Subject: A roaming see-through display for our shopping centres

Hello,

We run advertising displays in shopping centres. We own them, and we pay for every repair. Fixed screens get walked past, so we want a self-driving robot that carries a 55-inch transparent OLED touch screen among the visitors. From the aisle they should see glass, with no frame along the top or the leading edge. We would take 200 a year.

It has to pass 650 mm gaps between kiosks and doors 2.0 m high, be no longer than 900 mm, and turn round in a 1.1 m aisle. Our van lifts limit it to 130 kg. It drives at 1 m/s on polished floors, with ramps of up to 5 degrees. With everything on it may draw 250 W, and must run 3.8 hours on a charge. Our chargers give 43.2 V and 5 A for 38.4 V packs. Our docks press two sprung contacts against the back, 91 and 119 mm above the floor.

People will touch it. It must keep all its wheels on the floor when someone pushes the screen sideways with 100 N at 1.3 m, and take 300 N from someone leaning on the base. Drinks get spilled on it. It must see what is ahead and to both sides. Anyone must be able to stop it from either side, without relying on software, and it must stay put on a ramp when switched off.

One technician should be able to change the battery, the drive electronics or a drive on site within 30 minutes, with hand tools and a jack, and with the screen left in place.

We are aiming at 16,000 euros a robot, with no more than 30,000 euros of tooling up front.

Regards,
Fleet manager

The designer's answer:

**What the limits do to a 55-inch screen**

The picture is 1210 x 680 mm and the panel 699 mm wide. Across the robot, even upright, it breaks the 650 mm gap. On its side it breaks the 900 mm length. So the glass stands upright along the centre line, the robot travels edge first, and the picture faces sideways. Visitors therefore push it across its narrow way. The governing cases are that push, the 5 degree ramp and the turn in 1.1 m.

| Choice | Taken | Rejected, and why |
|---|---|---|
| Drive wheels | in the middle, castors at four corners | 262 mm back, at the rear castors' line: the front corners sweep about 1.38 m |
| Wheel mounting | sprung arms | rigid: the foot of a ramp drops about 12 mm under the middle wheels, which then hang |
| Arm direction | pivot behind the axle | pivot in front: braking lightens the tyres, and a downhill stop needs friction of about 0.9 |
| Skins | folded steel, one formed nose | injection mouldings: moulds this large would use up the 30,000 euros |

With the axle in the middle, the deck's corners sweep a 911 mm circle.

**Standing up to a push**

At 117 kg the robot weighs 1148 N. The two tyres carry 176 N each, which leaves the castors 796 N. Swivelled inward, they touch 196 mm from the centre, so they stay down up to 796 x 0.196 = 156 N m. The push makes 100 x 1.3 = 130 N m. The castors are unsprung and stand as far out as the nose allows; the 12 kg battery lies low between the wheels.

**Grip and torque at each wheel**

Each spring gives 2.82 N/mm x 50 mm = 141 N, and the drive's own weight the rest. Being long and soft, it loses only 45 N over the 16 mm of droop. The pivot is 78 mm high and 135 mm behind the axle, so braking adds 78/135 = 0.58 of its force to the tyres.

- Stopping downhill at 1 m/s2: 100 N of slope plus 117 N, less about 11 N of drag, is 206 N on 471 N of tyre load, a friction of 0.44. Climbing needs about the same.
- Climbing, while gathering speed at 0.1 m/s2, takes about 123 N, or 4.3 N m a wheel. The direct-drive hub motor is rated at 5 N m. The downhill stop takes 7.2 N m against a 12 N m peak.
- Parking takes 100 x 0.07 / 2 = 3.5 N m a wheel. A spring-applied 6 N m brake in each hub holds that without power, yet slips at about 170 N, so a dead robot can be shoved aside.
- With full bump load and a side force of 106 N, the axle sees about 14 N m where it leaves the arm. Its 14 mm flats and 8 mm bore leave 394 mm³, so about 35 MPa. The 6003 and 6001 bearings see only a few hundred newtons.

This hub motor has no gears or belt to wear, and leaves the battery its place between the wheels.

**Holding glass by two edges**

The glass stands on rubber blocks and is clamped along its foot and its rear edge. Top and front stay free. Nylon sleeves 7.5 mm long set the clamp gap, so each 2.5 mm sponge gasket is squeezed to 1.75 mm however hard the screws are turned. The jaws bear on the cover glass, never on the OLED.

The column is a 3 mm steel channel, 67 mm wide, with a fin as the fixed jaw. At the deck the push gives 100 x 966 mm = 97 N m; on about 6,300 mm³ that is 15 MPa. Twist is the softer direction, because the section is open at the glass.

**Seeing and stopping**

A lidar flush in a flat nose would see 180 degrees. It hangs instead in a recess whose back wall is a V, which frees 265 degrees. Two depth cameras look out under it, and an ultrasonic sensor covers the back.

Each side has a stop button. Either one opens the relays that feed the drives, which also closes the brakes; no software takes part. The buttons stand proud for a palm and bring the width to 586 mm.

**Power**

Twelve lithium iron phosphate cells match the charger: 38.4 V, 32 Ah, 1229 Wh. The screen and its boards take about 143 W, computers, sensors and lights about 40 W, and level driving, with the brakes held open, about 50 W. At 250 W the pack lasts 4.9 hours when new, and 3.9 once it has aged to 80 % and is due for change. A 25 Ah pack would by then last only 3.1.

**Materials and processes at 200 a year**

| Pieces | Material | Process, and what it asks |
|---|---|---|
| Chassis, column, deck tray | S235, 3 to 8 mm | laser, brake, weld, powder coat; inside radii of 3 and 5 mm, tabs to locate |
| Shell, deck, covers | DC01, 1.5 and 2 mm | laser, fold or roll; plain strips with few bends |
| Lid | aluminium 6061-T6, 6 mm | laser, then routed edge |
| Electronics shelf | aluminium 5052-H32, 5 mm | laser, brake; 7 mm radii |
| Nose | ABS, 3 mm | vacuum formed; 3 degrees of draft, rounded edges |
| Swing arm | aluminium 6061-T6 | milled from bar |
| Rotor cup, hub cover | aluminium 6061-T6 | turned; cover also milled |
| Axle | steel C45 | turned, then flats and keyway milled |
| Tyre | natural rubber | pressed in a two-part mould |
| Glass gaskets | silicone sponge | laser-cut, adhesive faces |

The lid weighs about 7 kg. In steel of the same thickness it would add 13 kg and use up all the room under 130 kg. The price shapes the deck too: its two top plates are one piece, turned over.

Screen, motor kits, brakes, castors, battery, computers, driver and sensors are bought.

**Keeping leads out of the way of repairs**

The leads of motors, cameras, lidar, buttons and lights run aft through clips on the chassis walls, then loop forward to the shelf, so that each one reaches until its socket is out of the hatch and can be unplugged there. Motor leads hang slack from the axles and move with the arms. Supply and network rise to the deck through 28 mm bushes outside the left chassis wall. The lid's vents also lie outside the walls, so a spill through them misses the battery and shelf.

**Building it, and opening it again**

Chassis and castors come first, then the drives from below, straps, shell, shelf, lid, deck tray and column. The screen takes its gaskets and bars on the bench, is lowered in and screwed from its bare side. Covers and deck halves follow; nose, battery and back panel go in last.

For service, the back panel opens a hatch. The battery slides out once a stop bar with two screws is off. The shelf pulls out 473 mm, which brings every plug clear. A jacked-up robot releases each motor downward by the four screws of its axle cap, once its lead is unplugged at the shelf and out of its clips. The deck halves slide off sideways to reach the media player and the display controller.

**Check against the brief**

| Target | Verdict |
|---|---|
| 650 mm gap, 900 mm length, 2.0 m door | met: 586 over the buttons, 786 over the screw heads, 1775 |
| Turn in 1.1 m | met: 911 mm |
| 130 kg | met: 117 kg |
| 55-inch screen, top and leading edge free | met: no frame, though the panel's own seal shows as a line 6 to 8 mm wide |
| 1 m/s, 5 degree ramps | torque met; grip to be tested, above all on wet stone |
| 250 W, 3.8 hours | 250 W not shown on the level: the 233 W leave out the losses of the 24 V converter and the 12 V regulator, which at a tenth would take about 18 W, so they have to be measured, and the picture dimmed if the total is over; 3.8 hours met by the sums, but with only 3 % in hand at 250 W once the pack has aged to 80 %, so to be tested; missed while it climbs a ramp at 1 m/s, which adds 100 W for the slope, and the motors' losses, so the navigation computer has the picture go dark there, and whether that saves enough has to be measured |
| Charger and dock | met: 12 cells; contacts at 91 and 119 mm |
| 100 N at 1.3 m | met on a level floor: 130 of 156 N m; standing across a ramp, one side may lift, so its map lets it take ramps only straight and wait only on the level; the screen's twist to be tested |
| 300 N on the base | to be tested |
| Spilled drinks | to be tested |
| View ahead and to the sides | met ahead, where the two cameras together span 121 degrees, and all round the lidar's 265 degrees in its one level plane; missed at the sides above and below it, where only the cameras see, and only ahead, so each side needs a depth camera too; their places and the way of their leads have to be worked out |
| Stop from either side, without software | circuit met; reach missed for anyone who can't stoop, as the buttons sit only 187 and 233 mm above the floor, so each side of the column needs one at hand height; room behind its covers to be worked out |
| Stay put on a ramp | brakes met: 3.5 of 6 N m; the tyres need a friction of 0.34, to be tested |
| Repairs in 30 minutes, screen in place | access met for battery and shelf; reaching a motor lead's clips through the hatch, and the times, to be tested |
| 16,000 euros, 30,000 of tooling | not costed, so bought parts, sheet work, assembly and moulds have to be priced before release; served by sheet steel, the formed nose and the shared deck plate |

Weak spots, of which I accept only the second:

- An adult's full weight against the top of the screen can tip the robot. Using the whole 650 mm would add only about 25 N m; I keep that width as clearance in the gaps. Supports must swing out on both sides whenever it stops among visitors; their reach, and how it stays up while driving, have to be worked out. The model that follows has none of the changes I ask for here. All of them hold up its release, and weight, power draw, size and turning circle must be checked again with them.
- The light tyre load gives about 157 N of traction at a friction of 0.6, so sills must be taken rolling.
- There is no bump strip and no sensor for stair edges, so stairs are closed off in its map. A wrong map could still send it down them, so edge sensors at its corners must open the stop relays; how far ahead they look has to be worked out from the stopping distance. A bump strip across the deck's front and round its corners must open them too; as it acts only on touch, the robot must go slowly enough near people to stop within the strip's give.

design.py (build123d, millimetres) builds the pieces and their assembly, and ends with product, the parts list, where each made piece names the folder of its shop programs. Its other words: bodies: what moves as one, the first standing still; joins: how the copies of a body hold; joints: a tree, each at 0 in the pose drawn; stops: copies that meet at the end of a range; rolls: how it runs on the floor; springs: their two ends; cables: drawn only; order: each copy with the way it comes from, and how far; show: about six seconds of the product at work; along: threaded on before the wire is fixed; yearly: how many are made in a year; spec: the ratings, loads, sizes and flows of such a product; turn: leaves its place by turning; drives: what moves each axis. Part 1 of 4:

FILE: design.py
"""Self-driving base with a 55-inch transparent OLED screen. The lidar end is the front (-y), the robot's left is +x."""

import functools
import math

from build123d import *


# Envelope
HEIGHT, LENGTH, WIDTH = 1775, 782, 560
FRONT, REAR, SIDE = -LENGTH / 2, LENGTH / 2, WIDTH / 2
SIDES = (1, -1)  # left, right
X, Y, Z = (1, 0, 0), (0, 1, 0), (0, 0, 1)
BELOW, AHEAD, RIGHT = (0, 0, -1), (0, -1, 0), (-1, 0, 0)

# Stator key, DIN 6885 A
PARALLEL_KEY_B = 5  # width
PARALLEL_KEY_H = 5  # height
PARALLEL_KEY_L = 12  # length over the round ends
PARALLEL_KEY_CHAMFER = 0.3  # chamfer of the long edges

# Bare ring terminal, 2.5 mm2, M4
RING_TERMINAL_BARE_HOLE = 4.3  # hole in the palm
RING_TERMINAL_BARE_B = 8  # palm width
RING_TERMINAL_BARE_T = 1.6  # palm thickness
RING_TERMINAL_BARE_L = 18  # length overall
RING_TERMINAL_BARE_TUBE = 4.2  # tube diameter
RING_TERMINAL_BARE_INNER = 2.6  # tube bore
RING_TERMINAL_BARE_BARREL = 7  # tube length for the crimp

# Sheet gauges with their inside bend radii, and holes for screws and clinch parts
SKIN_T, SKIN_R = 1.5, 1.5
SHEET_T, SHEET_R = 3, 3
PLATE_T, PLATE_R = 4, 5
CLEAR = {3: 3.4, 4: 4.5, 5: 5.5, 6: 6.6, 8: 9}
LONG_ROW_HOLE = 4  # for the long rows of M3 screws up the column; their heads cover it
COUNTERSINK = {3: 6.8, 4: 9}
CLINCH_HOLE = {3: 4.2, 4: 5.4, 6: 8.7, 8: 10.5}
SEAM, LEAD_IN, RUBBER_GRIP = 0.5, 0.4, 0.4

# Shell
SKIRT_Z, ROOF_Z, SHELL_TOP = 48, 190, 273
CORNER_R, BOW_R, BOW_ANGLE = 70, 1500, 7
LID_T, LID_EDGE_R = 6, 4
LID_Z = SHELL_TOP - LID_T
RECESS_Y, RECESS_END, RECESS_R = -76, -58, 30
RECESS_TIP_X, RECESS_TIP_Y, RECESS_TIP_R = 38, -293, 7  # the wall's V leaves the lidar 265 degrees
RECESS_SLOPE = (RECESS_Y - RECESS_TIP_Y) / (SIDE - RECESS_TIP_X)
BAY_X, BAY_Y = 130, 373  # sunken back panel
BRACKET_LEG, BRACKET_W, BRACKET_HOLE = 30, 36, 20
LID_BRACKET_YS, FLOOR_BRACKET_Y, REAR_BRACKET_X = (-280, 0, 290), 188, 180
LID_VENTS = [(174, -90), (174, 130)]  # outside the chassis walls, where a spill falls past all electrics

# Nose
NOSE_T, NOSE_R, NOSE_DRAFT, NOSE_BLEND = 3, 6, 3, 4
LEDGE_Z, PLATEAU_Z = 77, 132
NOSE_END, SILL_Z = RECESS_Y - 4, LEDGE_Z - NOSE_R  # the shell's sill runs forward to meet the nose's skirt
PROW_X, PROW_Y, FACET_X, FACET_ANGLE = 28, -380, 125, 21
SLOPE_X, PLATEAU_X, NOSE_LEAN = 269, 230, 19
WINDOW_L, WINDOW_H, WINDOW_X, WINDOW_Z, WINDOW_BEVEL = 82, 22, 73, 110, 1.5
LONG_BOSS, SHORT_BOSS, BOSS_D = (135, -240), (160, -362), 14
INSERT_D, INSERT_HOLE_DEPTH = 5, 13.5

# Lidar, stop buttons and corner lights
LIDAR_Y, LIDAR_D, LIDAR_LOW = -335, 46, 140
LIDAR_BODY, LIDAR_TOP, LIDAR_PITCH, LIDAR_HANGER_X = 56, 230, 40, 43
LEFT_STOP, RIGHT_STOP = (-233, 233), (225, 187)  # y, z
LEFT_WELL, RIGHT_WELL = (34, 10), (60, 20)  # bore, depth: a palm trips either button, and fingers can twist it free
WELL_T, WELL_LIP, STOP_HOLE = 2, 1, 16.25
LIGHT_R, LIGHT_W, LIGHT_H, LIGHT_SCREW_ANGLES = 64, 10, 12, (15, 75)
BUSH_HOLE = 8  # for a small rubber bush

# Deck
DECK_Z, DECK_TOP, DECK_R, DECK_T = 292, 338, 65, 2
DECK_SCREWS = ((50, 305), (115, 324), (180, 305))  # x, z in the front rim
DECK_PEG, DECK_TAB_Y = (182, 316), REAR - 7  # the rear rim stands clear of the tray, on a peg in a rubber bush
DECK_VENT_YS, DECK_VENT_Z = (-275, 171, 263), 317
GRILLE_Y, GRILLE_Z = 230, 315
NOTCH_FRONT, NOTCH_REAR, NOTCH_TOP, NOTCH_X = -198, 7, 326, 256  # aerial recess
NOTCH_SCREW_YS, NOTCH_SCREW_Z = (NOTCH_FRONT - 10, NOTCH_REAR + 10), 306
AERIAL_Y, AERIAL_Z, AERIAL_L, AERIAL_DROOP = -172, 314, 132, 7
USB_YS, USB_Z = (-96, -51), 311
POST_X, POST_D, POST_BORE = 137, 15, 8.5
FRONT_POST_Y, POST_YS, FOOT_POST_YS = -374, (-150, 70), (288, 352)  # all but the front pair
TRAY_TOP = DECK_Z + SHEET_T
PROP_X, PROP_YS, PROP_W = -232, (-135, 60), 36  # under the right deck; the left one rests on the aerial bay
TRAY_WINDOW = (-175, -345, -60, -205)  # ahead of the props, round which the tray is whole and carries someone who sits on the deck
RISER, RISER_D, RISER_BORE = (190, 225), 35, 28  # cable way from the base into the deck, outside the chassis wall; finished leads pass it plug first

# Column
COLUMN_W, COLUMN_D = 70, 85
COLUMN_X, COLUMN_Y = COLUMN_W / 2, REAR - COLUMN_D
SPINE_X, SPINE_LEG_Y = COLUMN_X - SKIN_T, REAR - 25
COVER_END, COVER_SEAM_Z = REAR - SHEET_T - SHEET_R, 524
COVER_SCREW_Y = REAR - 15
COVER_SCREW_ZS = [531 + 246.4 * k for k in range(6)]
LOW_SCREW_Z, HIDDEN_SCREWS = 360, ((345, 313), (345, 327))
COLUMN_VENT_Y, COLUMN_VENT_ZS = 340, [604 + 365 * k for k in range(4)]
LENS_Y, LENS_Z, LENS_D = 349, 1461, 22
MIC_Z, MIC_PITCH, MIC_COUNT, MIC_D = 1322, 36.5, 6, 7
CAP_Z, CAP_SCREW_X, CAP_SCREW_Y = HEIGHT - SHEET_T, 19, 370
FOOT_T, FOOT_Y, GUSSET_Y = 8, 270, 374
FOOT_TOP = TRAY_TOP + FOOT_T

# Screen: cover glass, touch film, OLED panel and rear sheet, from the viewer's side (-x)
GLASS_T, FILM_T, PANEL_T, REAR_SHEET_T = 4, 0.3, 1.4, 2
GLASS_Z, GLASS_END, GLASS_NOTCH_Y, GLASS_NOTCH_R, GLASS_HOLE = 305, 349, -378, 5, 14
GLASS_GAP, SLOT_END = 3, GLASS_NOTCH_Y - GLASS_NOTCH_R  # the deck stays 3 clear of the notch's bare edge, more than the glass has play
PANEL_W, PANEL_H, PICTURE_W, PICTURE_H = 699.4, 1221.5, 680.4, 1209.6
PANEL_Y, PANEL_Z, PANEL_BORDER, REAR_SHEET_Z = -384, 542, 8, 535
PANEL_X = GLASS_T / 2 + FILM_T
SCREEN_BACK = PANEL_X + PANEL_T + REAR_SHEET_T

# Glass clamps
GASKET_T, GASKET_SQUEEZE, CLAMP_W = 2.5, 0.75, 28  # firm silicone sponge; sleeves set the squeeze
JAW_X = GLASS_T / 2 + GASKET_T - GASKET_SQUEEZE
CLAMP_Y, CLAMP_ZS = GLASS_END - 15, [345 + 200 * k for k in range(8)]
CLAMP_Z, CLAMP_YS = GLASS_Z + 16, [-350 + 144 * k for k in range(5)]
CLAMP_END = 22  # past the last screw
SLEEVE_D, JAW_SLOT = 10, (11, 5)  # the gaskets centre the sleeves: 2 mm of play all round in the glass, and 3 more each way in the welded jaws
SETTING_YS, SETTING_T = (-250, 120), 6
SPACER_L = 8
BOARD_X = JAW_X + PLATE_T + SPACER_L
SOURCE_ZS, SOURCE_PITCH = [PANEL_Z + PANEL_H * k / 4 for k in (1, 3)], 260
TIMING_Z, TIMING_PITCH, COLUMN_PCB_T = 440, 130, 1.2

# Chassis
FLOOR_Z, FLOOR_T, FLOOR_INSET = 50, 6, 7
FLOOR_TOP = FLOOR_Z + FLOOR_T
WALL_X, WALL_FLANGE_X, WALL_FRONT, WALL_REAR, WALL_TOE = 154, 118, -175, 368, -310
WALL_TAB_YS, TAB_L = (-150, 190, 350), 30
BACK_Y = WALL_REAR + PLATE_T
HATCH_X, HATCH_TOP = 108, 257  # battery and shelf slide out through the rear frame
CLIP_BORE, CLIP_RISE, HARNESS_Z, CLIP_YS, LOOP_YS = 14, 9.5, 242, (-90, 40, 140, 300), (170, 322)
BACK_SCREWS = [(s * 120, z) for s in SIDES for z in (75, 160, 245)]

# Castors
CASTOR_D, CASTOR_W = 63, 22
CASTOR_X, CASTOR_YS, CASTOR_H, CASTOR_TRAIL = 216, (-272, 262), 82, 20  # the swivels stand as far out as the nose allows
CASTOR_PLATE, CASTOR_PITCH, CASTOR_T, CASTOR_HOLE = 60, 48, 2, 100

# Hub motors, along their axis from the tyre's middle outward
WHEEL_X, WHEEL_D, TYRE_W, TYRE_SHOULDER, RIM_D, LIP_D = 227, 140, 46, 6, 116, 121
AXLE_Z = WHEEL_D / 2
CUP_BACK, CUP_FLOOR, CUP_BORE, COVER_T = -25, -15, 104, 3
INNER_BEARING, OUTER_BEARING = (17, 35, 10, 22.8), (12, 28, 8, 17.1)  # 6003 and 6001: bore, outside, width, inner ring
OUTER_BEARING_Z, SEAT_GRIP, END_FLOAT = 13, 0.02, 0.2  # the turning outer rings sit in N7 seats, the inner rings slide on the axle
HUB_PCD, HUB_SCREWS, HUB_THREAD, HUB_HOLE = 110, 6, 8.5, 11.5
AXLE_D, AXLE_FLATS, AXLE_END, AXLE_BORE, COLLAR_D = 17, 14, -67, 8, 22
STATOR_D, STACK_Z, STACK_L, STATOR_HUB = 91, -8, 22, (-5, 9)
KEY_W, KEY_L, KEY_DEPTH, KEY_Z, LEAD_Z, LEAD_HOLE = PARALLEL_KEY_B, PARALLEL_KEY_L, 3, 2, -10, 6
STATOR_SLOTS, HALL, HALL_SLOTS = 27, (1.5, 4, 3), (19, 22, 25)  # three slots are 40 degrees, or 120 electrical: the Hall latches read the rotor's own magnets
CODE_RING, CODE_SEAT = (40, 52, 2), 1  # bore, outside, thickness; the depth of the recess that centres it
SENSOR_Z, SENSOR_D, SENSOR_BORE, SENSOR_SCREW_R = -9.7, 59, 30, 23  # its encoder chip, the tallest part on that face, stands 0.5 from the code ring
LEAD_PAD_X, HALL_PAD_R = -19.5, 27.5  # the motor lead is threaded bare end first, and soldered on the board's open face

# Holding brake in each hub: its body stands on a carrier on the stator, and a hexagon on the cover turns its disc
BRAKE_Z, BRAKE_D, BRAKE_BORE, BRAKE_L, BRAKE_SCREW_R, BRAKE_THREAD = 23.5, 84, 45, 18, 37, 7
DISC_Z, DISC_D, DISC_T, DISC_HEX = 13, 68, 3, 36  # from the brake's back; the hexagon across its flats
CARRIER_D, CARRIER_BORE, CARRIER_FLOOR, CARRIER_FLANGE = 60, 44, 6, (87, 3.5)
CARRIER_SCREW_R, CARRIER_THREAD, CARRIER_HOLE, BRAKE_LEAD_ANGLE, BRAKE_LEAD_HOLE = 26, 8, 12, 150, 4
POT_BORE, POT_FLOOR = 90, BRAKE_Z + BRAKE_L + 1.5

# Suspension. The arms lead, so that braking presses the tyres down, by 0.58 of the braking force.
# The arm and its droop plate are drawn with the pivot toward -y, and stand turned round.
PIVOT_Y, PIVOT_Z, PIVOT_D, PIVOT_L, PIVOT_THREAD, BUSH_D = 135, 78, 16, 40, 12, 18
BOSS_SHANK, BOSS_COLLAR, BOSS_L = 24, 32, 16
BOSS_FACE_X, ARM_W, ARM_LOW, ARM_TOP = WALL_X + 6, 37.8, 64, 94
ARM_X = BOSS_FACE_X + 1 + ARM_W / 2
ARM_HEEL, ARM_STEP, ARM_TIP, TIP_Z = -PIVOT_Y - 16, 30, 72, 84
SWING = 6.8  # 16 mm each way at the wheel; the foot or crest of a 5 degree ramp takes 12
BUFFER_Y, BUFFER_H, BUMP_Z = 60, 10, 108  # the droop buffer's place, and the face of the bump buffer
WHEEL_WELL, DROOP_SCREW_Y = (-85, 8 - ARM_HEEL), 97
AXLE_SCREWS = [(x, y) for x in (-10, 10) for y in (-15, 15)]
AXLE_SLOT, AXLE_CAP_T, AXLE_THREAD, AXLE_HOLE = AXLE_D + 0.1, 10, 15, 20
SPRING_D, SPRING_WIRE, SPRING_COILS, SPRING_FREE, SPRING_FITTED = 32, 3, 12, 125, 75
SPRING_Z, SPRING_POCKET = ARM_TOP - 3, SPRING_D + 1
SPRING_TOP = SPRING_Z + SPRING_FITTED
GUIDE_D, GUIDE_PILOT, GUIDE_THREAD, GUIDE_HOLE = 20, 25, 11, 16
GUIDE_L = SPRING_TOP - BUMP_Z - BUFFER_H

# Battery and electronics
BATTERY, BATTERY_Y, MAT_T, MAT_L = (170, 330, 135), -5, 3, 120
BATTERY_TOP = FLOOR_TOP + MAT_T + BATTERY[2]
STRAP_YS, STRAP_W, STRAP_SCREW_X = (-65, 85), 30, 104
BATTERY_END = BATTERY_Y + BATTERY[1] / 2
STRAP_X = BATTERY[0] / 2 + MAT_T - 0.3
STRAP_TOP = BATTERY_TOP + MAT_T - 0.5 + SHEET_T  # the straps press their pads lightly, so that the battery still slides
SHELF_Z, SHELF_T, SHELF_R, STANDOFF_L = STRAP_TOP + 1.5, 5, 7, 12
SHELF_TOP, SHELF_FRONT, SHOE_H, SHOE_W = SHELF_Z + SHELF_T, -178, 26, 25  # its two turned-up shoes run in the runners, and keep it from tipping
RUNNER_X, RUNNER_FLANGE, RUNNER_PLAY = 123, 14, 1  # the inside of the channel's web
RUNNER_TOP, SHELF_X = SHELF_Z + SHOE_H + RUNNER_PLAY, RUNNER_X - SHEET_R - 0.5
OUT_STOP = (RUNNER_X - 9, 302)  # the shoes meet a screw after 473 mm, when every plug on the shelf is out of the hatch
LOCK_X, LOCK_H, LOCK_SCREW_X = BATTERY[0] / 2 + 3, 30, 96  # lugs on the walls take level screws, which a straight driver reaches through the hatch
BATTERY_LOCK, SHELF_LOCK = (BATTERY_END + MAT_T - 1, 79), (336, 178)  # y of the lugs' rear faces, z of their screws
EAR = 8  # from a cased unit's end to its screws
COMPUTER, COMPUTER_AT = (110, 90, 30), (0, -100, SHELF_TOP)
DRIVER, DRIVER_AT = (150, 97, 28), (0, 50, SHELF_TOP)
CONVERTER, CONVERTER_AT = (140, 70, 32), (125, -262, TRAY_TOP)
PLAYER, PLAYER_AT = (130, 100, 16), (115, sum(USB_YS) / 2, TRAY_TOP)
CONTROLLER, CONTROLLER_AT = (130, 100, 16), (115, 135, TRAY_TOP)
SPEAKER, SPEAKER_X = (90, 36, 39), -256
FAN, FAN_T, FAN_PITCH, FAN_X, FAN_Z = 30, 10, 24, 266, 318
SOCKET_H, SOCKET_DEPTH = 3, 8
# Each kind of lead has a plug of its own, which enters no other kind's socket: width, height, length outside the socket, and what it is
PLUGS = {"Signal": (16, 8.5, 28, "USB"), "Network": (16, 12, 28, "RJ45"), "Video": (18, 8.5, 28, "HDMI"), "Picture": (34, 8, 14, "30-way LVDS"),
         "Bus": (14, 10, 22, "3-way CAN"), "Sonar": (14, 10, 22, "4-way sensor"), "Control": (20, 10, 22, "6-way control"), "Logic": (16, 10, 22, "3-way logic supply and enable"),
         "Supply": (14, 10, 22, "2-way 12 V 5 A"), "Speaker": (14, 10, 22, "2-way audio"), "Aerial": (14, 10, 22, "coaxial"), "Panel": (16, 12, 20, "2-way 24 V 9 A"),
         "Power": (22, 12, 22, "2-way 48 V 20 A"), "Left motor": (22, 12, 22, "20 A motor, brake and sensor, coding A"), "Right motor": (22, 12, 22, "20 A motor, brake and sensor, coding B")}
# Sockets lie in the sides of the cases: the way that each faces, its place along that side, and its plug
COMPUTER_PORTS = {"left camera": (X, 8, "Signal"), "network": (X, 30, "Network"), "right camera": (RIGHT, 8, "Signal"), "lidar": (RIGHT, 30, "Network"),
                  "sonar": (Y, -40, "Sonar"), "control": (Y, -12, "Control"), "power": (Y, 14, "Supply"), "bus": (Y, 40, "Bus")}
DRIVER_PORTS = {"power": (Y, -60, "Power"), "right motor": (Y, -26, "Right motor"), "left motor": (Y, 26, "Left motor"), "logic": (Y, 0, "Logic"), "bus": (Y, 60, "Bus")}
CONVERTER_PORTS = {"in": (Y, 45, "Power"), "out": (X, 22, "Panel")}
PLAYER_PORTS = {"touch": (Y, -54, "Signal"), "camera": (Y, -36, "Signal"), "microphones": (Y, -18, "Signal"), "network": (Y, 2, "Network"), "video": (Y, 24, "Video"),
                "power": (Y, 48, "Supply"), "front speaker": (AHEAD, -50, "Speaker"), "rear speaker": (AHEAD, -30, "Speaker"), "aerial": (AHEAD, 50, "Aerial"),
                **{f"usb {k}": (X, y - PLAYER_AT[1], "Signal") for k, y in enumerate(USB_YS, 1)}}
CONTROLLER_PORTS = {"video": (AHEAD, -45, "Video"), "player": (AHEAD, 0, "Supply"), "power": (X, -30, "Panel"), "fans": (X, 28, "Supply"), "panel": (Y, -45, "Panel"), "picture": (Y, -10, "Picture")}
TIMING_PORTS = {"picture": (0, -34, "Picture"), "power": (-11, 18, "Panel"), "touch": (11, 26, "Signal")}  # y and z on the board; they face down
PCB_T = 1.6
POWER_BOARD, POWER_BOARD_AT = (190, 160), (0, 245, SHELF_Z + STANDOFF_L)
POWER_HOLES = [(x, y) for x in (-90, 20, 90) for y in (-75, 75)]
POWER_PLUGS = {"battery": (-62, 70), "driver": (-62, -70), "switch": (-14, 71), "socket": (3, 71), "dock": (36, 71), "display": (53, 71), "right stop": (20, -12), "control": (5.25, -72),
               "left stop": (20, -26), "computer": (36, -72), "lidar": (56, -72), "lights": (72, -72), "driver logic": (-22, 2), "right brake": (-36, -71), "left brake": (-16, -71)}

# Back panel
SWITCH_AT, SOCKET_AT, SONAR_AT = (90, 235), (-90, 235), (0, 183)  # x, z
SWITCH_L, SOCKET_L, SONAR_L = 22, 16, 20  # behind the panel's face
LOOP_Y, LOOP_Z = 340, 135  # its leads hang in loops, so that it comes 150 mm off before they are unplugged
CONTACT_Z, CONTACT_PITCH, CONTACT, CONTACT_SCREW_X = 105, 28, (100, 16, 6), 35
BLOCK, BLOCK_SCREW_X = (140, 56, 10), 61
PILLAR_D, PILLAR_L, WASHER_T = 8, 12, 1  # lug, pillar and contact are clamped metal to metal

# Where a piece's own z points
UP, DOWN, LEFTWARD, RIGHTWARD, FORWARD, BACKWARD = (0, 0, 0), (180, 0, 0), (0, 90, 0), (0, -90, 0), (90, 0, 0), (-90, 0, 0)
ON_END = (Align.CENTER, Align.CENTER, Align.MIN)
HANGING = (Align.CENTER, Align.CENTER, Align.MAX)


# Sketch helpers. A corner is (x, y) or (x, y, radius).
def outline(corners):
    """The face inside a polygon with rounded corners."""
    spots, ends = [Vector(*c[:2]) for c in corners], []
    for k, corner in enumerate(corners):
        here = spots[k]
        back, on = (spots[k - 1] - here).normalized(), (spots[(k + 1) % len(spots)] - here).normalized()
        radius, half = corner[2] if len(corner) > 2 else 0, math.radians(back.get_angle(on)) / 2
        reach = radius / math.tan(half)
        crown = here + (back + on).normalized() * (radius / math.sin(half) - radius) if radius else None
        ends.append((here + back * reach, crown, here + on * reach))
    edges = []
    for (start, crown, end), (after, _, _) in zip(ends, ends[1:] + ends[:1]):
        if crown is not None:
            edges.append(Edge.make_three_point_arc(start, crown, end))
        if (after - end).length > 1e-6:
            edges.append(Edge.make_line(end, after))
    return Face(Wire(edges))


def shifted(corners, by, closed=True):
    """The same path moved to its left, which is inward on an anticlockwise outline."""
    spots, moved = [Vector(*c[:2]) for c in corners], []
    for k, corner in enumerate(corners):
        come, go = (spots[k] - spots[k - 1]).normalized(), (spots[(k + 1) % len(spots)] - spots[k]).normalized()
        if not closed:
            come, go = go if k == 0 else come, come if k == len(spots) - 1 else go
        spot = spots[k] + Vector(0, 0, 1).cross(come + go) * (by / (1 + come.dot(go)))
        radius = corner[2] - math.copysign(1, come.cross(go).Z) * by if len(corner) > 2 and corner[2] else 0
        moved.append((spot.X, spot.Y, max(radius, 0)))
    return moved


def folded(path, thickness):
    """The section of a bent sheet that lies to the left of the path."""
    return outline(path + shifted(path, thickness, closed=False)[::-1])


def both_halves(half):
    """A path and its mirror image about x = 0."""
    return half + [(-c[0], *c[1:]) for c in half[::-1] if c[0]]


def panel(x0, y0, x1, y1, radius=0):
    return outline([(x0, y0, radius), (x1, y0, radius), (x1, y1, radius), (x0, y1, radius)])


def holes(spots, diameter, plane=Plane.XY):
    with BuildSketch(plane) as sketch:
        with Locations(*spots):
            Circle(diameter / 2)
    return sketch.sketch


def vents(spots, slot, pitch, count, plane=Plane.XY):
    with BuildSketch(plane) as sketch:
        with Locations(*spots):
            with GridLocations(*pitch, *count):
                SlotOverall(*slot)
    return sketch.sketch


def turned(profile):
    """A half section (radius, z), ready to revolve about z."""
    return Plane.XZ * outline(profile)


def between(outside, inside):
    """The half section between two profiles that run the same way."""
    return turned(outside + inside[::-1])


def square(pitch):
    return [(x * pitch / 2, y * pitch / 2) for x in SIDES for y in SIDES]


def ring(radius, count, start=0):
    return [(radius * math.cos(math.radians(start + 360 * k / count)), radius * math.sin(math.radians(start + 360 * k / count))) for k in range(count)]


def ears(size, at, turn=False):
    """The two screw places of a cased unit."""
    reach = size[0] / 2 + EAR
    return [(at[0], at[1] + s * reach) if turn else (at[0] + s * reach, at[1]) for s in SIDES]


# Outlines and places that several pieces share
BOW_Y = FRONT - BOW_R * (1 / math.cos(math.radians(BOW_ANGLE)) - 1)
SHOULDER_Y = BOW_Y + SIDE * math.tan(math.radians(BOW_ANGLE))
SHELL_PLAN = both_halves([(0, BOW_Y, BOW_R), (SIDE, SHOULDER_Y, CORNER_R), (SIDE, REAR, CORNER_R)])
RECESS_PATH = both_halves([(-SIDE, RECESS_END), (-SIDE, RECESS_Y, RECESS_R), (-RECESS_TIP_X, RECESS_TIP_Y, RECESS_TIP_R)])
CORNER_X, FRONT_CORNER_Y = SIDE - CORNER_R, SHOULDER_Y + CORNER_R * math.tan(math.radians(45 - BOW_ANGLE / 2))
LIGHT_PLACES = [Location((x, y, SHELL_TOP), turn) for x, y, turn in ((CORNER_X, REAR - CORNER_R, 0), (-CORNER_X, REAR - CORNER_R, 90), (-CORNER_X, FRONT_CORNER_Y, 180), (CORNER_X, FRONT_CORNER_Y, 270))]
LIGHT_SCREWS = [ring(LIGHT_R - LIGHT_W / 2, 1, angle)[0] for angle in LIGHT_SCREW_ANGLES]
LIGHT_LEAD = ring(LIGHT_R - LIGHT_W - 24, 1, 45)[0]
FRONT_POSTS, WALL_POSTS, FOOT_POSTS = ([(s * POST_X, y) for y in ys for s in SIDES] for ys in ((FRONT_POST_Y,), POST_YS, FOOT_POST_YS))
BRACKET_X = SIDE - SKIN_T - BRACKET_HOLE
LID_SCREWS = [(s * BRACKET_X, y) for s in SIDES for y in LID_BRACKET_YS]
FLOOR_SCREWS = [(s * BRACKET_X, FLOOR_BRACKET_Y) for s in SIDES] + [(s * REAR_BRACKET_X, REAR - SKIN_T - BRACKET_HOLE) for s in SIDES]
LONG_BOSSES, SHORT_BOSSES = ([(s * x, y) for s in SIDES] for x, y in (LONG_BOSS, SHORT_BOSS))
CASTORS = [(s * CASTOR_X, y) for y in CASTOR_YS for s in SIDES]
ARMS = [Location((s * ARM_X, 0, AXLE_Z), 180) for s in SIDES]
HANGER_SCREWS = [(s * LIDAR_HANGER_X, LIDAR_Y) for s in SIDES]
FACET_SLOPE = math.tan(math.radians(FACET_ANGLE))
FACET_TILT = math.degrees(math.atan(NOSE_LEAN * math.cos(math.radians(FACET_ANGLE)) / (PLATEAU_Z - LEDGE_Z)))
WINDOW_Y = PROW_Y + (WINDOW_X - PROW_X) * FACET_SLOPE + NOSE_LEAN * (WINDOW_Z - LEDGE_Z) / (PLATEAU_Z - LEDGE_Z)
FACETS = [Location((s * WINDOW_X, WINDOW_Y, 0), s * FACET_ANGLE) for s in SIDES]  # on the floor under each window
ON_WINDOW = Location((0, 0, WINDOW_Z), (90 - FACET_TILT, 0, 0))
WINDOWS = [facet * ON_WINDOW for facet in FACETS]
CAMERA, CAMERA_GAP, CAMERA_PITCH = (80, 22, 24), NOSE_T + 2, 50
CAMERA_FEET = [(s * 20, -3) for s in SIDES]


def spots_at(places, spots):
    return [tuple((place * Pos(*spot)).position)[:2] for place in places for spot in spots]


# Shell
def make_shell_wrap():
    bend = SKIN_R + SKIN_T
    with BuildPart() as wrap:
        with BuildSketch(Plane.XY.offset(SKIRT_Z)):
            add(folded([(-BAY_X, BAY_Y), (-BAY_X, REAR, bend), *SHELL_PLAN[3:], *SHELL_PLAN[:3], (BAY_X, REAR, bend), (BAY_X, BAY_Y)], SKIN_T))
        extrude(amount=LID_Z - SKIRT_Z)
        with BuildSketch(Plane.YZ):  # lidar recess
            add(panel(2 * FRONT, SILL_Z, RECESS_END, ROOF_Z))
            add(panel(2 * FRONT, 0, NOSE_END + SEAM, ROOF_Z))
        extrude(amount=WIDTH, both=True, mode=Mode.SUBTRACT)
        for side, spot, (bore, _) in zip(SIDES, (LEFT_STOP, RIGHT_STOP), (LEFT_WELL, RIGHT_WELL)):
            extrude(holes([spot], bore + 2 * WELL_T + 0.3, Plane.YZ), amount=side * WIDTH, mode=Mode.SUBTRACT)
    return wrap.part


def make_recess_wall():
    with BuildPart() as wall:
        with BuildSketch(Plane.XY.offset(SILL_Z)):
            add(folded(RECESS_PATH, SKIN_T))
        extrude(amount=ROOF_Z - SILL_Z)
        with BuildSketch():  # behind the nose's plateau it clears the chassis
            step_y = RECESS_Y - (SIDE - PLATEAU_X) * RECESS_SLOPE - 4
            add(outline(both_halves([(PLATEAU_X + 6, FRONT), (PLATEAU_X + 6, step_y - 10), (PLATEAU_X - 14, step_y + 10)])))
        extrude(amount=PLATEAU_Z - 12, mode=Mode.SUBTRACT)
    return wall.part


def behind_recess(gap):
    """All that lies behind the recess's wall, in plan; the edge stands gap in front of the wall's face."""
    far = SIDE + 40
    return outline(shifted(both_halves([(-far, REAR), (-far, RECESS_Y + 40 * RECESS_SLOPE), RECESS_PATH[2]]), -gap))


def make_recess_roof():
    with BuildPart() as roof:
        with BuildSketch():
            add(outline(shifted(SHELL_PLAN, SKIN_T)))
            add(Pos(0, 14) * behind_recess(0), mode=Mode.SUBTRACT)
            with Locations((0, LIDAR_Y)):  # the lidar comes out downward with its hanger
                RectangleRounded(LIDAR_BODY + 11, LIDAR_BODY + 2, 0.5, mode=Mode.SUBTRACT)
            add(holes(HANGER_SCREWS, CLINCH_HOLE[3]), mode=Mode.SUBTRACT)
        extrude(amount=SKIN_T)
    return roof.part


def make_angle_bracket():
    with BuildPart() as bracket:
        with BuildSketch(Plane.XZ):
            add(folded([(-BRACKET_LEG + BRACKET_HOLE, 0), (BRACKET_HOLE, 0, PLATE_R + PLATE_T), (BRACKET_HOLE, BRACKET_LEG)], PLATE_T))
        extrude(amount=BRACKET_W / 2, both=True)
        Hole(4 / 2)
    return bracket.part


def make_lid():
    with BuildPart() as lid:
        with BuildSketch():
            add(outline(SHELL_PLAN))
        extrude(amount=LID_T)
        fillet(lid.edges().group_by(Axis.Z)[-1], LID_EDGE_R)
        for spots, diameter in ((WALL_POSTS + FOOT_POSTS, CLEAR[8]), (FRONT_POSTS, CLINCH_HOLE[8]), ([RISER], RISER_D), (spots_at(LIGHT_PLACES, LIGHT_SCREWS), 3),
                                (spots_at(LIGHT_PLACES, [LIGHT_LEAD]), BUSH_HOLE)):
            extrude(holes(spots, diameter), amount=LID_T, mode=Mode.SUBTRACT)
        extrude(vents(both_halves(LID_VENTS), (28, 7), (0, 14), (1, 10)), amount=LID_T, mode=Mode.SUBTRACT)  # warm air leaves under the deck
        with Locations(*[(x, y, LID_T) for x, y in LID_SCREWS]):
            CounterSinkHole(CLEAR[4] / 2, COUNTERSINK[4] / 2, counter_sink_angle=90)
    return lid.part


def mound_plan(z):
    """The nose's mound at a height: a prow with two camera facets between two cheeks."""
    rise = (z - LEDGE_Z) / (PLATEAU_Z - LEDGE_Z)
    prow, side = PROW_Y + NOSE_LEAN * rise, SLOPE_X + (PLATEAU_X - SLOPE_X) * rise
    cheek = prow + (FACET_X - PROW_X) * FACET_SLOPE
    return both_halves([(PROW_X, prow, 20), (FACET_X, cheek, 20), (side, cheek, CORNER_R - 20 * rise), (side, -30 - NOSE_LEAN * rise, 20)])


@functools.cache
def nose_body(wall=0, low=SKIRT_Z):
    """The nose as a solid block; with a wall, the room inside it."""
    plan = both_halves([*SHELL_PLAN[:2], (SIDE, -10, 20)])
    ledge, plateau, draft = LEDGE_Z - wall, PLATEAU_Z - wall, math.tan(math.radians(NOSE_DRAFT))
    with BuildPart() as body:
        loft([Pos(0, 0, z) * outline(shifted(plan, wall + (z - SKIRT_Z) * draft)) for z in (low, ledge)], ruled=True)
        fillet(body.edges().group_by(Axis.Z)[-1], NOSE_R - wall)
        loft([Pos(0, 0, z) * outline(shifted(mound_plan(z), 1.14 * wall)) for z in (ledge, plateau)], ruled=True)
        fillet(body.edges().group_by(Axis.Z)[-1], NOSE_R + 2 - wall)
        ledge_face = max(body.faces().filter_by(Plane.XY).filter_by_position(Axis.Z, ledge - 1, ledge + 1), key=lambda face: face.area)
        fillet(ledge_face.inner_wires()[0].edges(), NOSE_BLEND + wall)
    return body.part


def make_nose():
    with BuildPart() as nose:
        add(nose_body())
        add(nose_body(NOSE_T, SKIRT_Z - 8), mode=Mode.SUBTRACT)
        with BuildSketch():
            add(behind_recess(SEAM))
            add(panel(-WIDTH, NOSE_END, WIDTH, REAR))
        extrude(amount=ROOF_Z, mode=Mode.SUBTRACT)
        with BuildSketch(*[Plane(window) for window in WINDOWS]):
            SlotOverall(WINDOW_L, WINDOW_H)
        extrude(amount=2 * NOSE_T, both=True, mode=Mode.SUBTRACT)
        with BuildSketch(*[Plane(window).offset(-WINDOW_BEVEL) for window in WINDOWS]):  # a bevel frames each window
            SlotOverall(WINDOW_L, WINDOW_H)
        extrude(amount=NOSE_T, taper=-45, mode=Mode.SUBTRACT)
    return nose.part


def make_camera_window():
    with BuildPart() as window:
        with BuildSketch():
            SlotOverall(WINDOW_L - 0.2, WINDOW_H - 0.2)
        extrude(amount=-NOSE_T)
    return window.part


def boss_length(top):
    return top - NOSE_T - FLOOR_TOP


def make_nose_boss(top):
    r, hole = BOSS_D / 2, INSERT_D / 2
    with BuildPart() as boss:
        revolve(turned([(hole, 0), (r, 0), (r, boss_length(top)), (0, boss_length(top)), (0, INSERT_HOLE_DEPTH), (hole, INSERT_HOLE_DEPTH - 0.6 * hole)]), Axis.Z)
    return boss.part


def make_long_boss():
    return make_nose_boss(PLATEAU_Z)


def make_short_boss():
    return make_nose_boss(LEDGE_Z)


def well_profile(bore, depth):
    """A cup that sinks a stop button into the shell: outside and inside, each from the floor up; z = 0 is the shell's face."""
    r, floor, hole = bore / 2, WELL_LIP - depth, STOP_HOLE / 2
    return ([(r + WELL_T - 0.5, floor - WELL_T), (r + WELL_T, floor - WELL_T + 0.5), (r + WELL_T, 0), (r + 4, 0), (r + 4, WELL_LIP - 0.5), (r + 3.5, WELL_LIP)],
            [(hole, floor - WELL_T), (hole, floor), (r, floor), (r, WELL_LIP)])


def make_stop_well(bore, depth):
    with BuildPart() as well:
        revolve(between(*well_profile(bore, depth)), Axis.Z)
    return well.part


def make_left_stop_well():
    return make_stop_well(*LEFT_WELL)


def make_right_stop_well():
    return make_stop_well(*RIGHT_WELL)


def make_light_diffuser():
    with BuildPart() as diffuser:
        with BuildSketch():
            Circle(LIGHT_R)
            Circle(LIGHT_R - LIGHT_W, mode=Mode.SUBTRACT)
            add(panel(0, 0, LIGHT_R + 1, LIGHT_R + 1), mode=Mode.INTERSECT)
            add(holes(LIGHT_SCREWS, CLEAR[3]), mode=Mode.SUBTRACT)
        extrude(amount=LIGHT_H)
    return diffuser.part


# Deck: two halves that meet at the glass
def make_deck_rim(side):
    with BuildPart() as rim:
        with BuildSketch(Plane.XY.offset(DECK_Z)):
            add(folded([(SEAM / 2, FRONT), (SIDE, FRONT, DECK_R), (SIDE, REAR, DECK_R), (COLUMN_X + SEAM, REAR)], SKIN_T))
        extrude(amount=DECK_TOP - DECK_Z)
        extrude(holes(DECK_SCREWS, CLEAR[3], Plane.XZ), amount=LENGTH, mode=Mode.SUBTRACT)
        extrude(holes([DECK_PEG], CLINCH_HOLE[4], Plane.XZ), amount=-LENGTH, mode=Mode.SUBTRACT)
        if side > 0:
            extrude(vents([(y, DECK_VENT_Z) for y in DECK_VENT_YS], (14, 3), (17, 6.5), (4, 5), Plane.YZ), amount=WIDTH, mode=Mode.SUBTRACT)
            with BuildSketch(Plane.YZ):
                add(panel(NOTCH_FRONT, DECK_Z - 10, NOTCH_REAR, NOTCH_TOP, 2))
                add(holes([(y, NOTCH_SCREW_Z) for y in NOTCH_SCREW_YS], CLEAR[3]))
            extrude(amount=WIDTH, mode=Mode.SUBTRACT)
        else:
            grille = [(0, 0)] + [spot for k in (1, 2, 3, 4) for spot in ring(4 * k, 6 * k)]
            extrude(holes([(s * GRILLE_Y + y, GRILLE_Z + z) for s in SIDES for y, z in grille], 2.2, Plane.YZ), amount=WIDTH, mode=Mode.SUBTRACT)
            mirror(about=Plane.YZ, mode=Mode.REPLACE)
    return rim.part


def make_left_deck_rim():
    return make_deck_rim(1)


def make_right_deck_rim():
    return make_deck_rim(-1)


def make_deck_top():
    """One half; the other is the same piece turned over. Its inner edge squeezes the foot gasket against the glass."""
    front, rear, side, slot, column = FRONT + SKIN_T, REAR - SKIN_T, SIDE - SKIN_T, JAW_X, COLUMN_X + SEAM
    with BuildPart() as top:
        with BuildSketch():
            add(outline([(SEAM / 2, front), (side, front, DECK_R - SKIN_T), (side, rear, DECK_R - SKIN_T), (column, rear), (column, COLUMN_Y - SEAM, 3),
                         (slot, COLUMN_Y - SEAM), (slot, SLOT_END, 1), (SEAM / 2, SLOT_END)]))
        extrude(amount=DECK_T / 2, both=True)
    return top.part


def make_aerial_bay():
    """It stands on the tray, so that its sockets are wired before the deck slides on, and it props the deck's top. Its walls run down through the gap under the deck."""
    inside, bend, low = SIDE - SKIN_T, SKIN_R + SKIN_T, SHELL_TOP + 1
    with BuildPart() as bay:
        with BuildSketch(Plane.XY.offset(low)):
            add(folded([(inside, NOTCH_FRONT - 18), (inside, NOTCH_FRONT, bend), (NOTCH_X, NOTCH_FRONT, SKIN_R), (NOTCH_X, NOTCH_REAR, SKIN_R), (inside, NOTCH_REAR, bend), (inside, NOTCH_REAR + 18)], SKIN_T))
        extrude(amount=DECK_TOP - DECK_T - low)
        with BuildSketch(Plane.YZ):
            add(holes([(y, NOTCH_SCREW_Z) for y in NOTCH_SCREW_YS], CLINCH_HOLE[3]))
            add(holes([(AERIAL_Y, AERIAL_Z)], 6.5))
            add(holes([(y, USB_Z) for y in USB_YS], 14.2))
        extrude(amount=WIDTH, mode=Mode.SUBTRACT)
    return bay.part


# Column
def cover_section(lip_x):
    return folded([(lip_x, COLUMN_Y), (COLUMN_X, COLUMN_Y, SKIN_R + SKIN_T), (COLUMN_X, COVER_END)], SKIN_T)


def make_vented_cover():
    with BuildPart() as cover:
        with BuildSketch(Plane.XY.offset(COVER_SEAM_Z)):
            add(cover_section(SCREEN_BACK + 1.5))
        extrude(amount=CAP_Z - COVER_SEAM_Z)
        extrude(vents([(COLUMN_VENT_Y, z) for z in COLUMN_VENT_ZS], (12.5, 3), (14.5, 6.2), (3, 7), Plane.YZ), amount=COLUMN_W, mode=Mode.SUBTRACT)
        extrude(holes([(COVER_SCREW_Y, z) for z in COVER_SCREW_ZS], LONG_ROW_HOLE, Plane.YZ), amount=COLUMN_W, mode=Mode.SUBTRACT)
    return cover.part


def make_lower_cover():
    low, under_deck = FOOT_TOP + 2, DECK_TOP - 3
    with BuildPart() as cover:
        with BuildSketch(Plane.XY.offset(low)):
            add(cover_section(JAW_X))
        extrude(amount=COVER_SEAM_Z - SEAM - low)
        with BuildSketch(Plane.YZ):  # a tongue reaches under the deck
            add(panel(COLUMN_Y - 1, 0, COLUMN_Y + 8, under_deck))
            add(panel(GUSSET_Y - 14, 0, REAR, under_deck))
            add(holes(HIDDEN_SCREWS, CLEAR[3]))
        extrude(amount=COLUMN_W, mode=Mode.SUBTRACT)
    return cover.part


def make_camera_cover():
    low = DECK_TOP - 3
    with BuildPart() as cover:
        with BuildSketch(Plane.XY.offset(low)):
            add(cover_section(JAW_X))
        extrude(amount=CAP_Z - low)
        with BuildSketch(Plane.YZ):
            add(holes([(COVER_SCREW_Y, z) for z in (LOW_SCREW_Z, *COVER_SCREW_ZS)], LONG_ROW_HOLE))
            add(holes([(LENS_Y, LENS_Z)], LENS_D))
            with Locations((LENS_Y, MIC_Z)), GridLocations(0, MIC_PITCH, 1, MIC_COUNT):
                Circle(MIC_D / 2)
        extrude(amount=COLUMN_W, mode=Mode.SUBTRACT)
        mirror(about=Plane.YZ, mode=Mode.REPLACE)
    return cover.part


def make_column_cap():
    with BuildPart() as cap:
        with BuildSketch():
            add(panel(-COLUMN_X, COLUMN_Y, COLUMN_X, REAR, SKIN_R + SKIN_T))
            add(panel(-GLASS_T / 2 - 1.5, COLUMN_Y - 10, SCREEN_BACK + 1.5, GLASS_END + 2, 1.5), mode=Mode.SUBTRACT)
        extrude(amount=SHEET_T)
        with Locations(*[(s * CAP_SCREW_X, CAP_SCREW_Y, SHEET_T) for s in SIDES]):
            CounterSinkHole(CLEAR[3] / 2, COUNTERSINK[3] / 2, counter_sink_angle=90)
    return cap.part


def make_spine():
    bend, heel_y, heel_z = SHEET_R + SHEET_T, HIDDEN_SCREWS[0][0] - 10, DECK_TOP - 4
    with BuildPart() as spine:
        with BuildSketch(Plane.XY.offset(FOOT_TOP)):
            add(folded(both_halves([(SPINE_X, heel_y), (SPINE_X, REAR, bend)]), SHEET_T))
        extrude(amount=CAP_Z - FOOT_TOP)
        with BuildSketch(Plane.YZ):  # the legs are long only under the deck
            add(panel(COLUMN_Y, heel_z, SPINE_LEG_Y, 2 * HEIGHT, 5))
            add(holes([(COVER_SCREW_Y, z) for z in COVER_SCREW_ZS], 3))
        extrude(amount=COLUMN_W, both=True, mode=Mode.SUBTRACT)
        extrude(holes(HIDDEN_SCREWS, 3, Plane.YZ), amount=COLUMN_W, mode=Mode.SUBTRACT)
        extrude(holes([(COVER_SCREW_Y, LOW_SCREW_Z)], 3, Plane.YZ), amount=-COLUMN_W, mode=Mode.SUBTRACT)
    return spine.part


# Screen, bought as one laminate
def make_cover_glass():
    with BuildPart() as glass:
        with BuildSketch(Plane.YZ):
            add(outline([(GLASS_NOTCH_Y, GLASS_Z, 2), (GLASS_END, GLASS_Z, 2), (GLASS_END, HEIGHT, 2), (FRONT, HEIGHT, 2),
                         (FRONT, DECK_TOP + GLASS_GAP, 2), (GLASS_NOTCH_Y, DECK_TOP + GLASS_GAP, GLASS_NOTCH_R)]))
            add(holes(COLUMN_CLAMPS + FOOT_CLAMPS, GLASS_HOLE), mode=Mode.SUBTRACT)
        extrude(amount=GLASS_T / 2, both=True)
    return glass.part


def picture_area():
    low = PANEL_Z + (PANEL_H - PICTURE_H) / 2
    return panel(PANEL_Y + PANEL_BORDER, low, PANEL_Y + PANEL_BORDER + PICTURE_W, low + PICTURE_H)


def make_touch_film():
    with BuildPart() as film:
        extrude(Plane.YZ * picture_area(), amount=FILM_T)
    return film.part


def make_oled_panel():
    with BuildPart() as oled:
        extrude(Plane.YZ * picture_area(), amount=PANEL_T)
    return oled.part


def make_edge_seal():
    """The getter and sealant that keep moisture from the emitting layers, with the bonding ledge."""
    with BuildPart() as seal:
        with BuildSketch(Plane.YZ):
            add(panel(PANEL_Y, PANEL_Z, PANEL_Y + PANEL_W, PANEL_Z + PANEL_H))
            add(picture_area(), mode=Mode.SUBTRACT)
        extrude(amount=FILM_T + PANEL_T)
    return seal.part


def make_rear_sheet():
    with BuildPart() as sheet:
        extrude(Plane.YZ * panel(FRONT, REAR_SHEET_Z, COLUMN_Y + 3, HEIGHT, 2), amount=REAR_SHEET_T)
    return sheet.part


# Chassis: a welded steel frame
STRAP_SCREWS = [(s * STRAP_SCREW_X, y) for y in STRAP_YS for s in SIDES]
BUFFERS = spots_at(ARMS, [(0, BUFFER_Y)])
DROOP_HOLES = [(s * 10, DROOP_SCREW_Y) for s in SIDES]
DROOP_SCREWS = spots_at(ARMS, DROOP_HOLES)
UNDER_SCREWS = FLOOR_SCREWS + spots_at(FACETS, CAMERA_FEET)


def make_floor_plate():
    inner, (front, rear) = WALL_X + 5, WHEEL_WELL
    with BuildPart() as floor:
        with BuildSketch():
            add(outline(shifted(SHELL_PLAN, FLOOR_INSET)))
            add(panel(-BAY_X - 6, BACK_Y, BAY_X + 6, REAR + 20, 3), mode=Mode.SUBTRACT)
            for s in SIDES:  # each drive goes in and out through its well, with the shell in place
                add(panel(s * inner, front, s * WIDTH, rear, 6), mode=Mode.SUBTRACT)
            with Locations(*[(s * inner, 0) for s in SIDES]):  # the motor leads drop with the wheels
                RectangleRounded(80, 40, 6, mode=Mode.SUBTRACT)
            with Locations(*[(s * (WALL_X - PLATE_T / 2), y) for s in SIDES for y in WALL_TAB_YS]):
                Rectangle(PLATE_T + 0.4, TAB_L + 0.4, mode=Mode.SUBTRACT)
            for spots, diameter in ((CASTORS, CASTOR_HOLE), (UNDER_SCREWS + LONG_BOSSES + SHORT_BOSSES, CLEAR[4]), (DROOP_SCREWS, 4), (STRAP_SCREWS, 5)):
                add(holes(spots, diameter), mode=Mode.SUBTRACT)
        extrude(amount=FLOOR_T)
    return floor.part

def make_side_wall(side):
    toe_z = FLOOR_TOP + 44
    with BuildPart() as wall:
        with BuildSketch(Plane.XZ):
            add(folded([(WALL_X, FLOOR_Z), (WALL_X, LID_Z, PLATE_R + PLATE_T), (WALL_FLANGE_X, LID_Z)], PLATE_T))
        extrude(amount=LENGTH, both=True)
        with BuildSketch(Plane.YZ):
            add(outline([(WALL_TOE, FLOOR_TOP), (WALL_REAR, FLOOR_TOP), (WALL_REAR, SHELL_TOP), (WALL_FRONT, SHELL_TOP), (WALL_FRONT, toe_z + 15, 10), (WALL_TOE, toe_z - 10, 10)]))
            with Locations(*[(y, FLOOR_TOP) for y in WALL_TAB_YS]):  # tabs locate it in the floor plate
                Rectangle(TAB_L, 2 * FLOOR_T - 2)
            add(panel(-22, FLOOR_Z - 10, 22, AXLE_Z + 30, 10), mode=Mode.SUBTRACT)  # the motor lead's way
            for front, rear in ((-145, -65), (65, 155), (195, 330)):
                add(panel(front, 110, rear, 230, 15), mode=Mode.SUBTRACT)
            add(holes([(PIVOT_Y, PIVOT_Z)], BOSS_SHANK + 0.4), mode=Mode.SUBTRACT)
        extrude(amount=WIDTH, mode=Mode.INTERSECT)
        extrude(holes([(POST_X, y) for y in POST_YS + FOOT_POST_YS], CLINCH_HOLE[8], Plane.XY.offset(LID_Z)), amount=-PLATE_T, mode=Mode.SUBTRACT)
        if side < 0:
            mirror(about=Plane.YZ, mode=Mode.REPLACE)
    return wall.part


def make_left_wall():
    return make_side_wall(1)


def make_right_wall():
    return make_side_wall(-1)


def make_bulkhead():
    half = WALL_X - PLATE_T
    with BuildPart() as bulkhead:
        with BuildSketch(Plane.XZ):
            add(panel(-half, FLOOR_TOP, half, SHELF_Z - SHEET_T))  # the runners lie on its top edge
            add(panel(-65, 90, 65, 170, 15), mode=Mode.SUBTRACT)
            add(holes([(s * 115, 90) for s in SIDES], 36), mode=Mode.SUBTRACT)
        extrude(amount=PLATE_T)
    return bulkhead.part


def make_rear_frame():
    with BuildPart() as frame:
        with BuildSketch(Plane.XZ):
            add(panel(-WALL_X - 4, FLOOR_TOP, WALL_X + 4, LID_Z))
            add(panel(-HATCH_X, 0, HATCH_X, HATCH_TOP, 8), mode=Mode.SUBTRACT)
            add(panel(-RUNNER_X - SEAM, SHELF_Z - SEAM, RUNNER_X + SEAM, RUNNER_TOP + SEAM, SHEET_R + SEAM), mode=Mode.SUBTRACT)  # the runners' mouths
            add(holes(BACK_SCREWS, 4), mode=Mode.SUBTRACT)
        extrude(amount=PLATE_T)
    return frame.part


def make_runner():
    """A channel for one edge of the shelf, from the bulkhead to the hatch. The other side has the same piece, turned over, so both flanges are tapped."""
    half, edge, front = (RUNNER_TOP - SHELF_Z) / 2, RUNNER_X - RUNNER_FLANGE, SHELF_FRONT - 4
    with BuildPart() as runner:
        with BuildSketch(Plane.XZ.offset(-front)):
            add(folded([(edge, half), (RUNNER_X, half, SHEET_R), (RUNNER_X, -half, SHEET_R), (edge, -half)], SHEET_T))
        extrude(amount=front - WALL_REAR)
        extrude(holes([OUT_STOP], 4), amount=SHOE_H, both=True, mode=Mode.SUBTRACT)
    return runner.part


def make_castor_bridge():
    half, top, bend, seat, leg = CASTOR_HOLE / 2 + PLATE_T, CASTOR_H - FLOOR_TOP + PLATE_T, PLATE_R + PLATE_T, CASTOR_PLATE / 2 + 3, 16
    with BuildPart() as bridge:
        with BuildSketch(Plane.YZ):
            add(folded(both_halves([(half, 0), (half, top, bend)]), PLATE_T))
        extrude(amount=seat, both=True)
        with BuildSketch():  # it narrows to its legs, to clear the nose
            add(outline(both_halves([(leg, -CASTOR_HOLE), (leg, bend + 2 - half), (seat, 6 - seat), (seat, seat - 6), (leg, half - bend - 2), (leg, CASTOR_HOLE)])))
        extrude(amount=top, mode=Mode.INTERSECT)
        extrude(holes(square(CASTOR_PITCH), CLINCH_HOLE[6]), amount=top, mode=Mode.SUBTRACT)
    return bridge.part


def pivot_boss_profile():
    """z = 0 lies on the wall's outer face."""
    shank, collar, face = BOSS_SHANK / 2, BOSS_COLLAR / 2, BOSS_FACE_X - WALL_X
    return [(shank - 0.8, -BOSS_L), (shank, 0.8 - BOSS_L), (shank, 0), (collar, 0), (collar, face - 0.5), (collar - 0.5, face)], [(PIVOT_THREAD / 2, -BOSS_L), (PIVOT_THREAD / 2, face)]


def make_pivot_boss():
    with BuildPart() as boss:
        revolve(between(*pivot_boss_profile()), Axis.Z)
    return boss.part


def make_spring_bracket():
    """z = 0 is its underside, on which the spring bears; the wheel rises past its outer edge."""
    half, bend, wall, edge = SPRING_D / 2 + 12, PLATE_R + PLATE_T, WALL_X - ARM_X, ARM_W / 2
    with BuildPart() as bracket:
        with BuildSketch(Plane.YZ.offset(wall)):
            add(folded(both_halves([(half, -30), (half, PLATE_T, bend)]), PLATE_T))
        extrude(amount=edge - wall)
        Hole(CLEAR[6] / 2)
    return bracket.part


def spring_guide_profile():
    """It hangs from z = 0."""
    post, pilot = GUIDE_D / 2, GUIDE_PILOT / 2
    return [(post - 0.5, -GUIDE_L), (post, 0.5 - GUIDE_L), (post, -12), (pilot, -8), (pilot, 0)]


def make_spring_guide():
    """It centres the spring, and carries the bump buffer inside it."""
    with BuildPart() as guide:
        revolve(between(spring_guide_profile(), [(0, -GUIDE_L), (0, 0)]), Axis.Z)
        for z, way in ((0, -1), (-GUIDE_L, 1)):
            for diameter, depth in ((6, GUIDE_THREAD), (5, GUIDE_HOLE)):
                extrude(holes([(0, 0)], diameter, Plane.XY.offset(z)), amount=way * depth, mode=Mode.SUBTRACT)
    return guide.part


def make_droop_plate():
    """Screwed under the floor plate, it carries the droop buffer. With it off, the arm swings down until its spring is free."""
    with BuildPart() as plate:
        with BuildSketch():
            add(panel(-ARM_W / 2, BUFFER_Y - 14, ARM_W / 2, DROOP_SCREW_Y + 20, 5))
            add(holes([(0, BUFFER_Y)], 6), mode=Mode.SUBTRACT)
        extrude(amount=FLOOR_T)
        with Locations(*[Location((x, y, 0), DOWN) for x, y in DROOP_HOLES]):
            CounterSinkHole(CLEAR[4] / 2, COUNTERSINK[4] / 2, counter_sink_angle=90)
    return plate.part


def make_wheel_spring():
    with BuildPart() as spring:
        Cylinder(SPRING_D / 2, SPRING_FITTED, align=ON_END)
        Hole(SPRING_D / 2 - SPRING_WIRE)
    return spring.part


def make_swing_arm():
    """Its origin lies on the motor's axis; the tip meets the droop buffer, and the floor of the spring's pocket the bump buffer."""
    low, top, tip = (z - AXLE_Z for z in (ARM_LOW, ARM_TOP, TIP_Z))
    with BuildPart() as arm:
        with BuildSketch(Plane.YZ):
            add(outline([(ARM_HEEL, low), (ARM_STEP, low), (ARM_STEP, tip), (ARM_TIP, tip), (ARM_TIP, top), (ARM_HEEL, top)]))
            add(panel(-AXLE_SLOT / 2, low, AXLE_SLOT / 2, AXLE_FLATS / 2), mode=Mode.SUBTRACT)
            add(holes([(-PIVOT_Y, PIVOT_Z - AXLE_Z)], BUSH_D), mode=Mode.SUBTRACT)
        extrude(amount=ARM_W / 2, both=True)
        chamfer(arm.edges().filter_by(GeomType.CIRCLE), LEAD_IN)
        chamfer(arm.edges().filter_by(Axis.X).group_by(Axis.Z)[0].filter_by_position(Axis.Y, -AXLE_SLOT, AXLE_SLOT), LEAD_IN)
        with Locations((0, 0, SPRING_Z - AXLE_Z)):
            Cylinder(SPRING_POCKET / 2, 10, align=ON_END, mode=Mode.SUBTRACT)
        extrude(holes(AXLE_SCREWS, 6, Plane.XY.offset(low)), amount=AXLE_THREAD, mode=Mode.SUBTRACT)
        extrude(holes(AXLE_SCREWS, 5, Plane.XY.offset(low)), amount=AXLE_HOLE, mode=Mode.SUBTRACT)
    return arm.part


def make_axle_cap():
    with BuildPart() as cap:
        with BuildSketch():
            RectangleRounded(ARM_W, 50, 5)
            add(holes(AXLE_SCREWS, CLEAR[6]), mode=Mode.SUBTRACT)
        extrude(amount=-AXLE_CAP_T)
    return cap.part


FLAT_END = ARM_X + ARM_W / 2 - WHEEL_X
RING_SEAT_Z = STACK_Z - 1
AXLE_TIP = OUTER_BEARING_Z + OUTER_BEARING[2]
HUB_HOLES = ring(HUB_PCD / 2, HUB_SCREWS)
STATOR_WEB, STATOR_HUB_D = 1, 28  # the web's outer face
CARRIER_SCREWS, BRAKE_SCREWS, BRAKE_LEAD = ring(CARRIER_SCREW_R, 3, 90), ring(BRAKE_SCREW_R, 3), ring(CARRIER_SCREW_R, 1, BRAKE_LEAD_ANGLE)[0]
CIRCLIP_GROOVE = (16.2, 1.1)  # DIN 471, 17 mm
LEAD_WAY_END = LEAD_Z + 5.4
HALL_ANGLES = [360 * slot / STATOR_SLOTS for slot in HALL_SLOTS]
HALL_R = STATOR_D / 2 - 0.1 - HALL[0] / 2
HALL_PLACES = [Rot(0, 0, angle) * Pos(HALL_R, 0, STACK_Z) for angle in HALL_ANGLES]
HALL_WIRE_Z = SENSOR_Z - PCB_T - 0.45 - STACK_Z  # from a latch: its wire runs in between two coils, onto the sensor board


def axle_profile():
    r, tip, groove, collar = AXLE_D / 2, OUTER_BEARING[0] / 2, CIRCLIP_GROOVE[0] / 2, COLLAR_D / 2
    (shoulder, clip), step = STATOR_HUB, OUTER_BEARING_Z - END_FLOAT
    return ([(r - 0.5, AXLE_END), (r, AXLE_END + 0.5), (r, CUP_FLOOR), (collar, CUP_FLOOR), (collar, shoulder), (r, shoulder),
             (r, clip), (groove, clip), (groove, clip + CIRCLIP_GROOVE[1]), (r, clip + CIRCLIP_GROOVE[1]),
             (r, step - 0.3), (r - 0.3, step), (tip, step), (tip, AXLE_TIP - 0.5), (tip - 0.5, AXLE_TIP)],
            [(AXLE_BORE / 2, AXLE_END), (AXLE_BORE / 2, LEAD_WAY_END - 0.3 * AXLE_BORE), (0, LEAD_WAY_END), (0, AXLE_TIP)])


def make_axle():
    r = AXLE_D / 2
    with BuildPart() as axle:
        revolve(between(*axle_profile()), Axis.Z)
        with BuildSketch(Plane.XZ):  # flats for the arm's clamp
            for s in SIDES:
                add(panel(s * AXLE_FLATS / 2, AXLE_END, s * AXLE_D, FLAT_END))
        extrude(amount=AXLE_D, both=True, mode=Mode.SUBTRACT)
        with BuildSketch(Plane.YZ.offset(r - KEY_DEPTH)):  # DIN 6885 keyway
            with Locations((0, KEY_Z)):
                SlotOverall(KEY_L, KEY_W, rotation=90)
        extrude(amount=KEY_W, mode=Mode.SUBTRACT)
        extrude(holes([(0, LEAD_Z)], LEAD_HOLE, Plane.YZ), amount=-COLLAR_D, mode=Mode.SUBTRACT)
    return axle.part


def rotor_cup_profile():
    seat, bore, rim, lip, mouth, back = (INNER_BEARING[1] - SEAT_GRIP) / 2, CUP_BORE / 2, RIM_D / 2, LIP_D / 2, TYRE_W / 2, CUP_BACK - 2
    recess, floor = CODE_RING[1] / 2 + 0.025, CUP_FLOOR + CODE_SEAT
    return ([(23.5, back), (25.5, CUP_BACK), (lip, CUP_BACK), (lip, -mouth), (rim, -mouth), (rim, mouth - 0.5), (rim - 0.5, mouth)],
            [(15.5, back), (15.5, CUP_BACK), (seat, CUP_BACK), (seat, CUP_FLOOR - 0.5), (seat + 0.5, CUP_FLOOR), (recess, CUP_FLOOR), (recess, floor - 0.3), (recess + 0.3, floor),
             (bore - 2, floor), (bore - 2, RING_SEAT_Z), (bore, RING_SEAT_Z), (bore, mouth - 0.3), (bore + 0.3, mouth)])


def make_rotor_cup():
    with BuildPart() as cup:
        revolve(between(*rotor_cup_profile()), Axis.Z)
        for diameter, depth in ((3, HUB_THREAD), (2.5, HUB_HOLE)):
            extrude(holes(HUB_HOLES, diameter, Plane.XY.offset(TYRE_W / 2)), amount=-depth, mode=Mode.SUBTRACT)
    return cup.part


COVER_BOSS_D, SPIGOT_Z = 35, TYRE_W / 2 - 2
HEX_LEAD_Z = SPIGOT_Z - 3  # a cone leads the hexagon into the disc
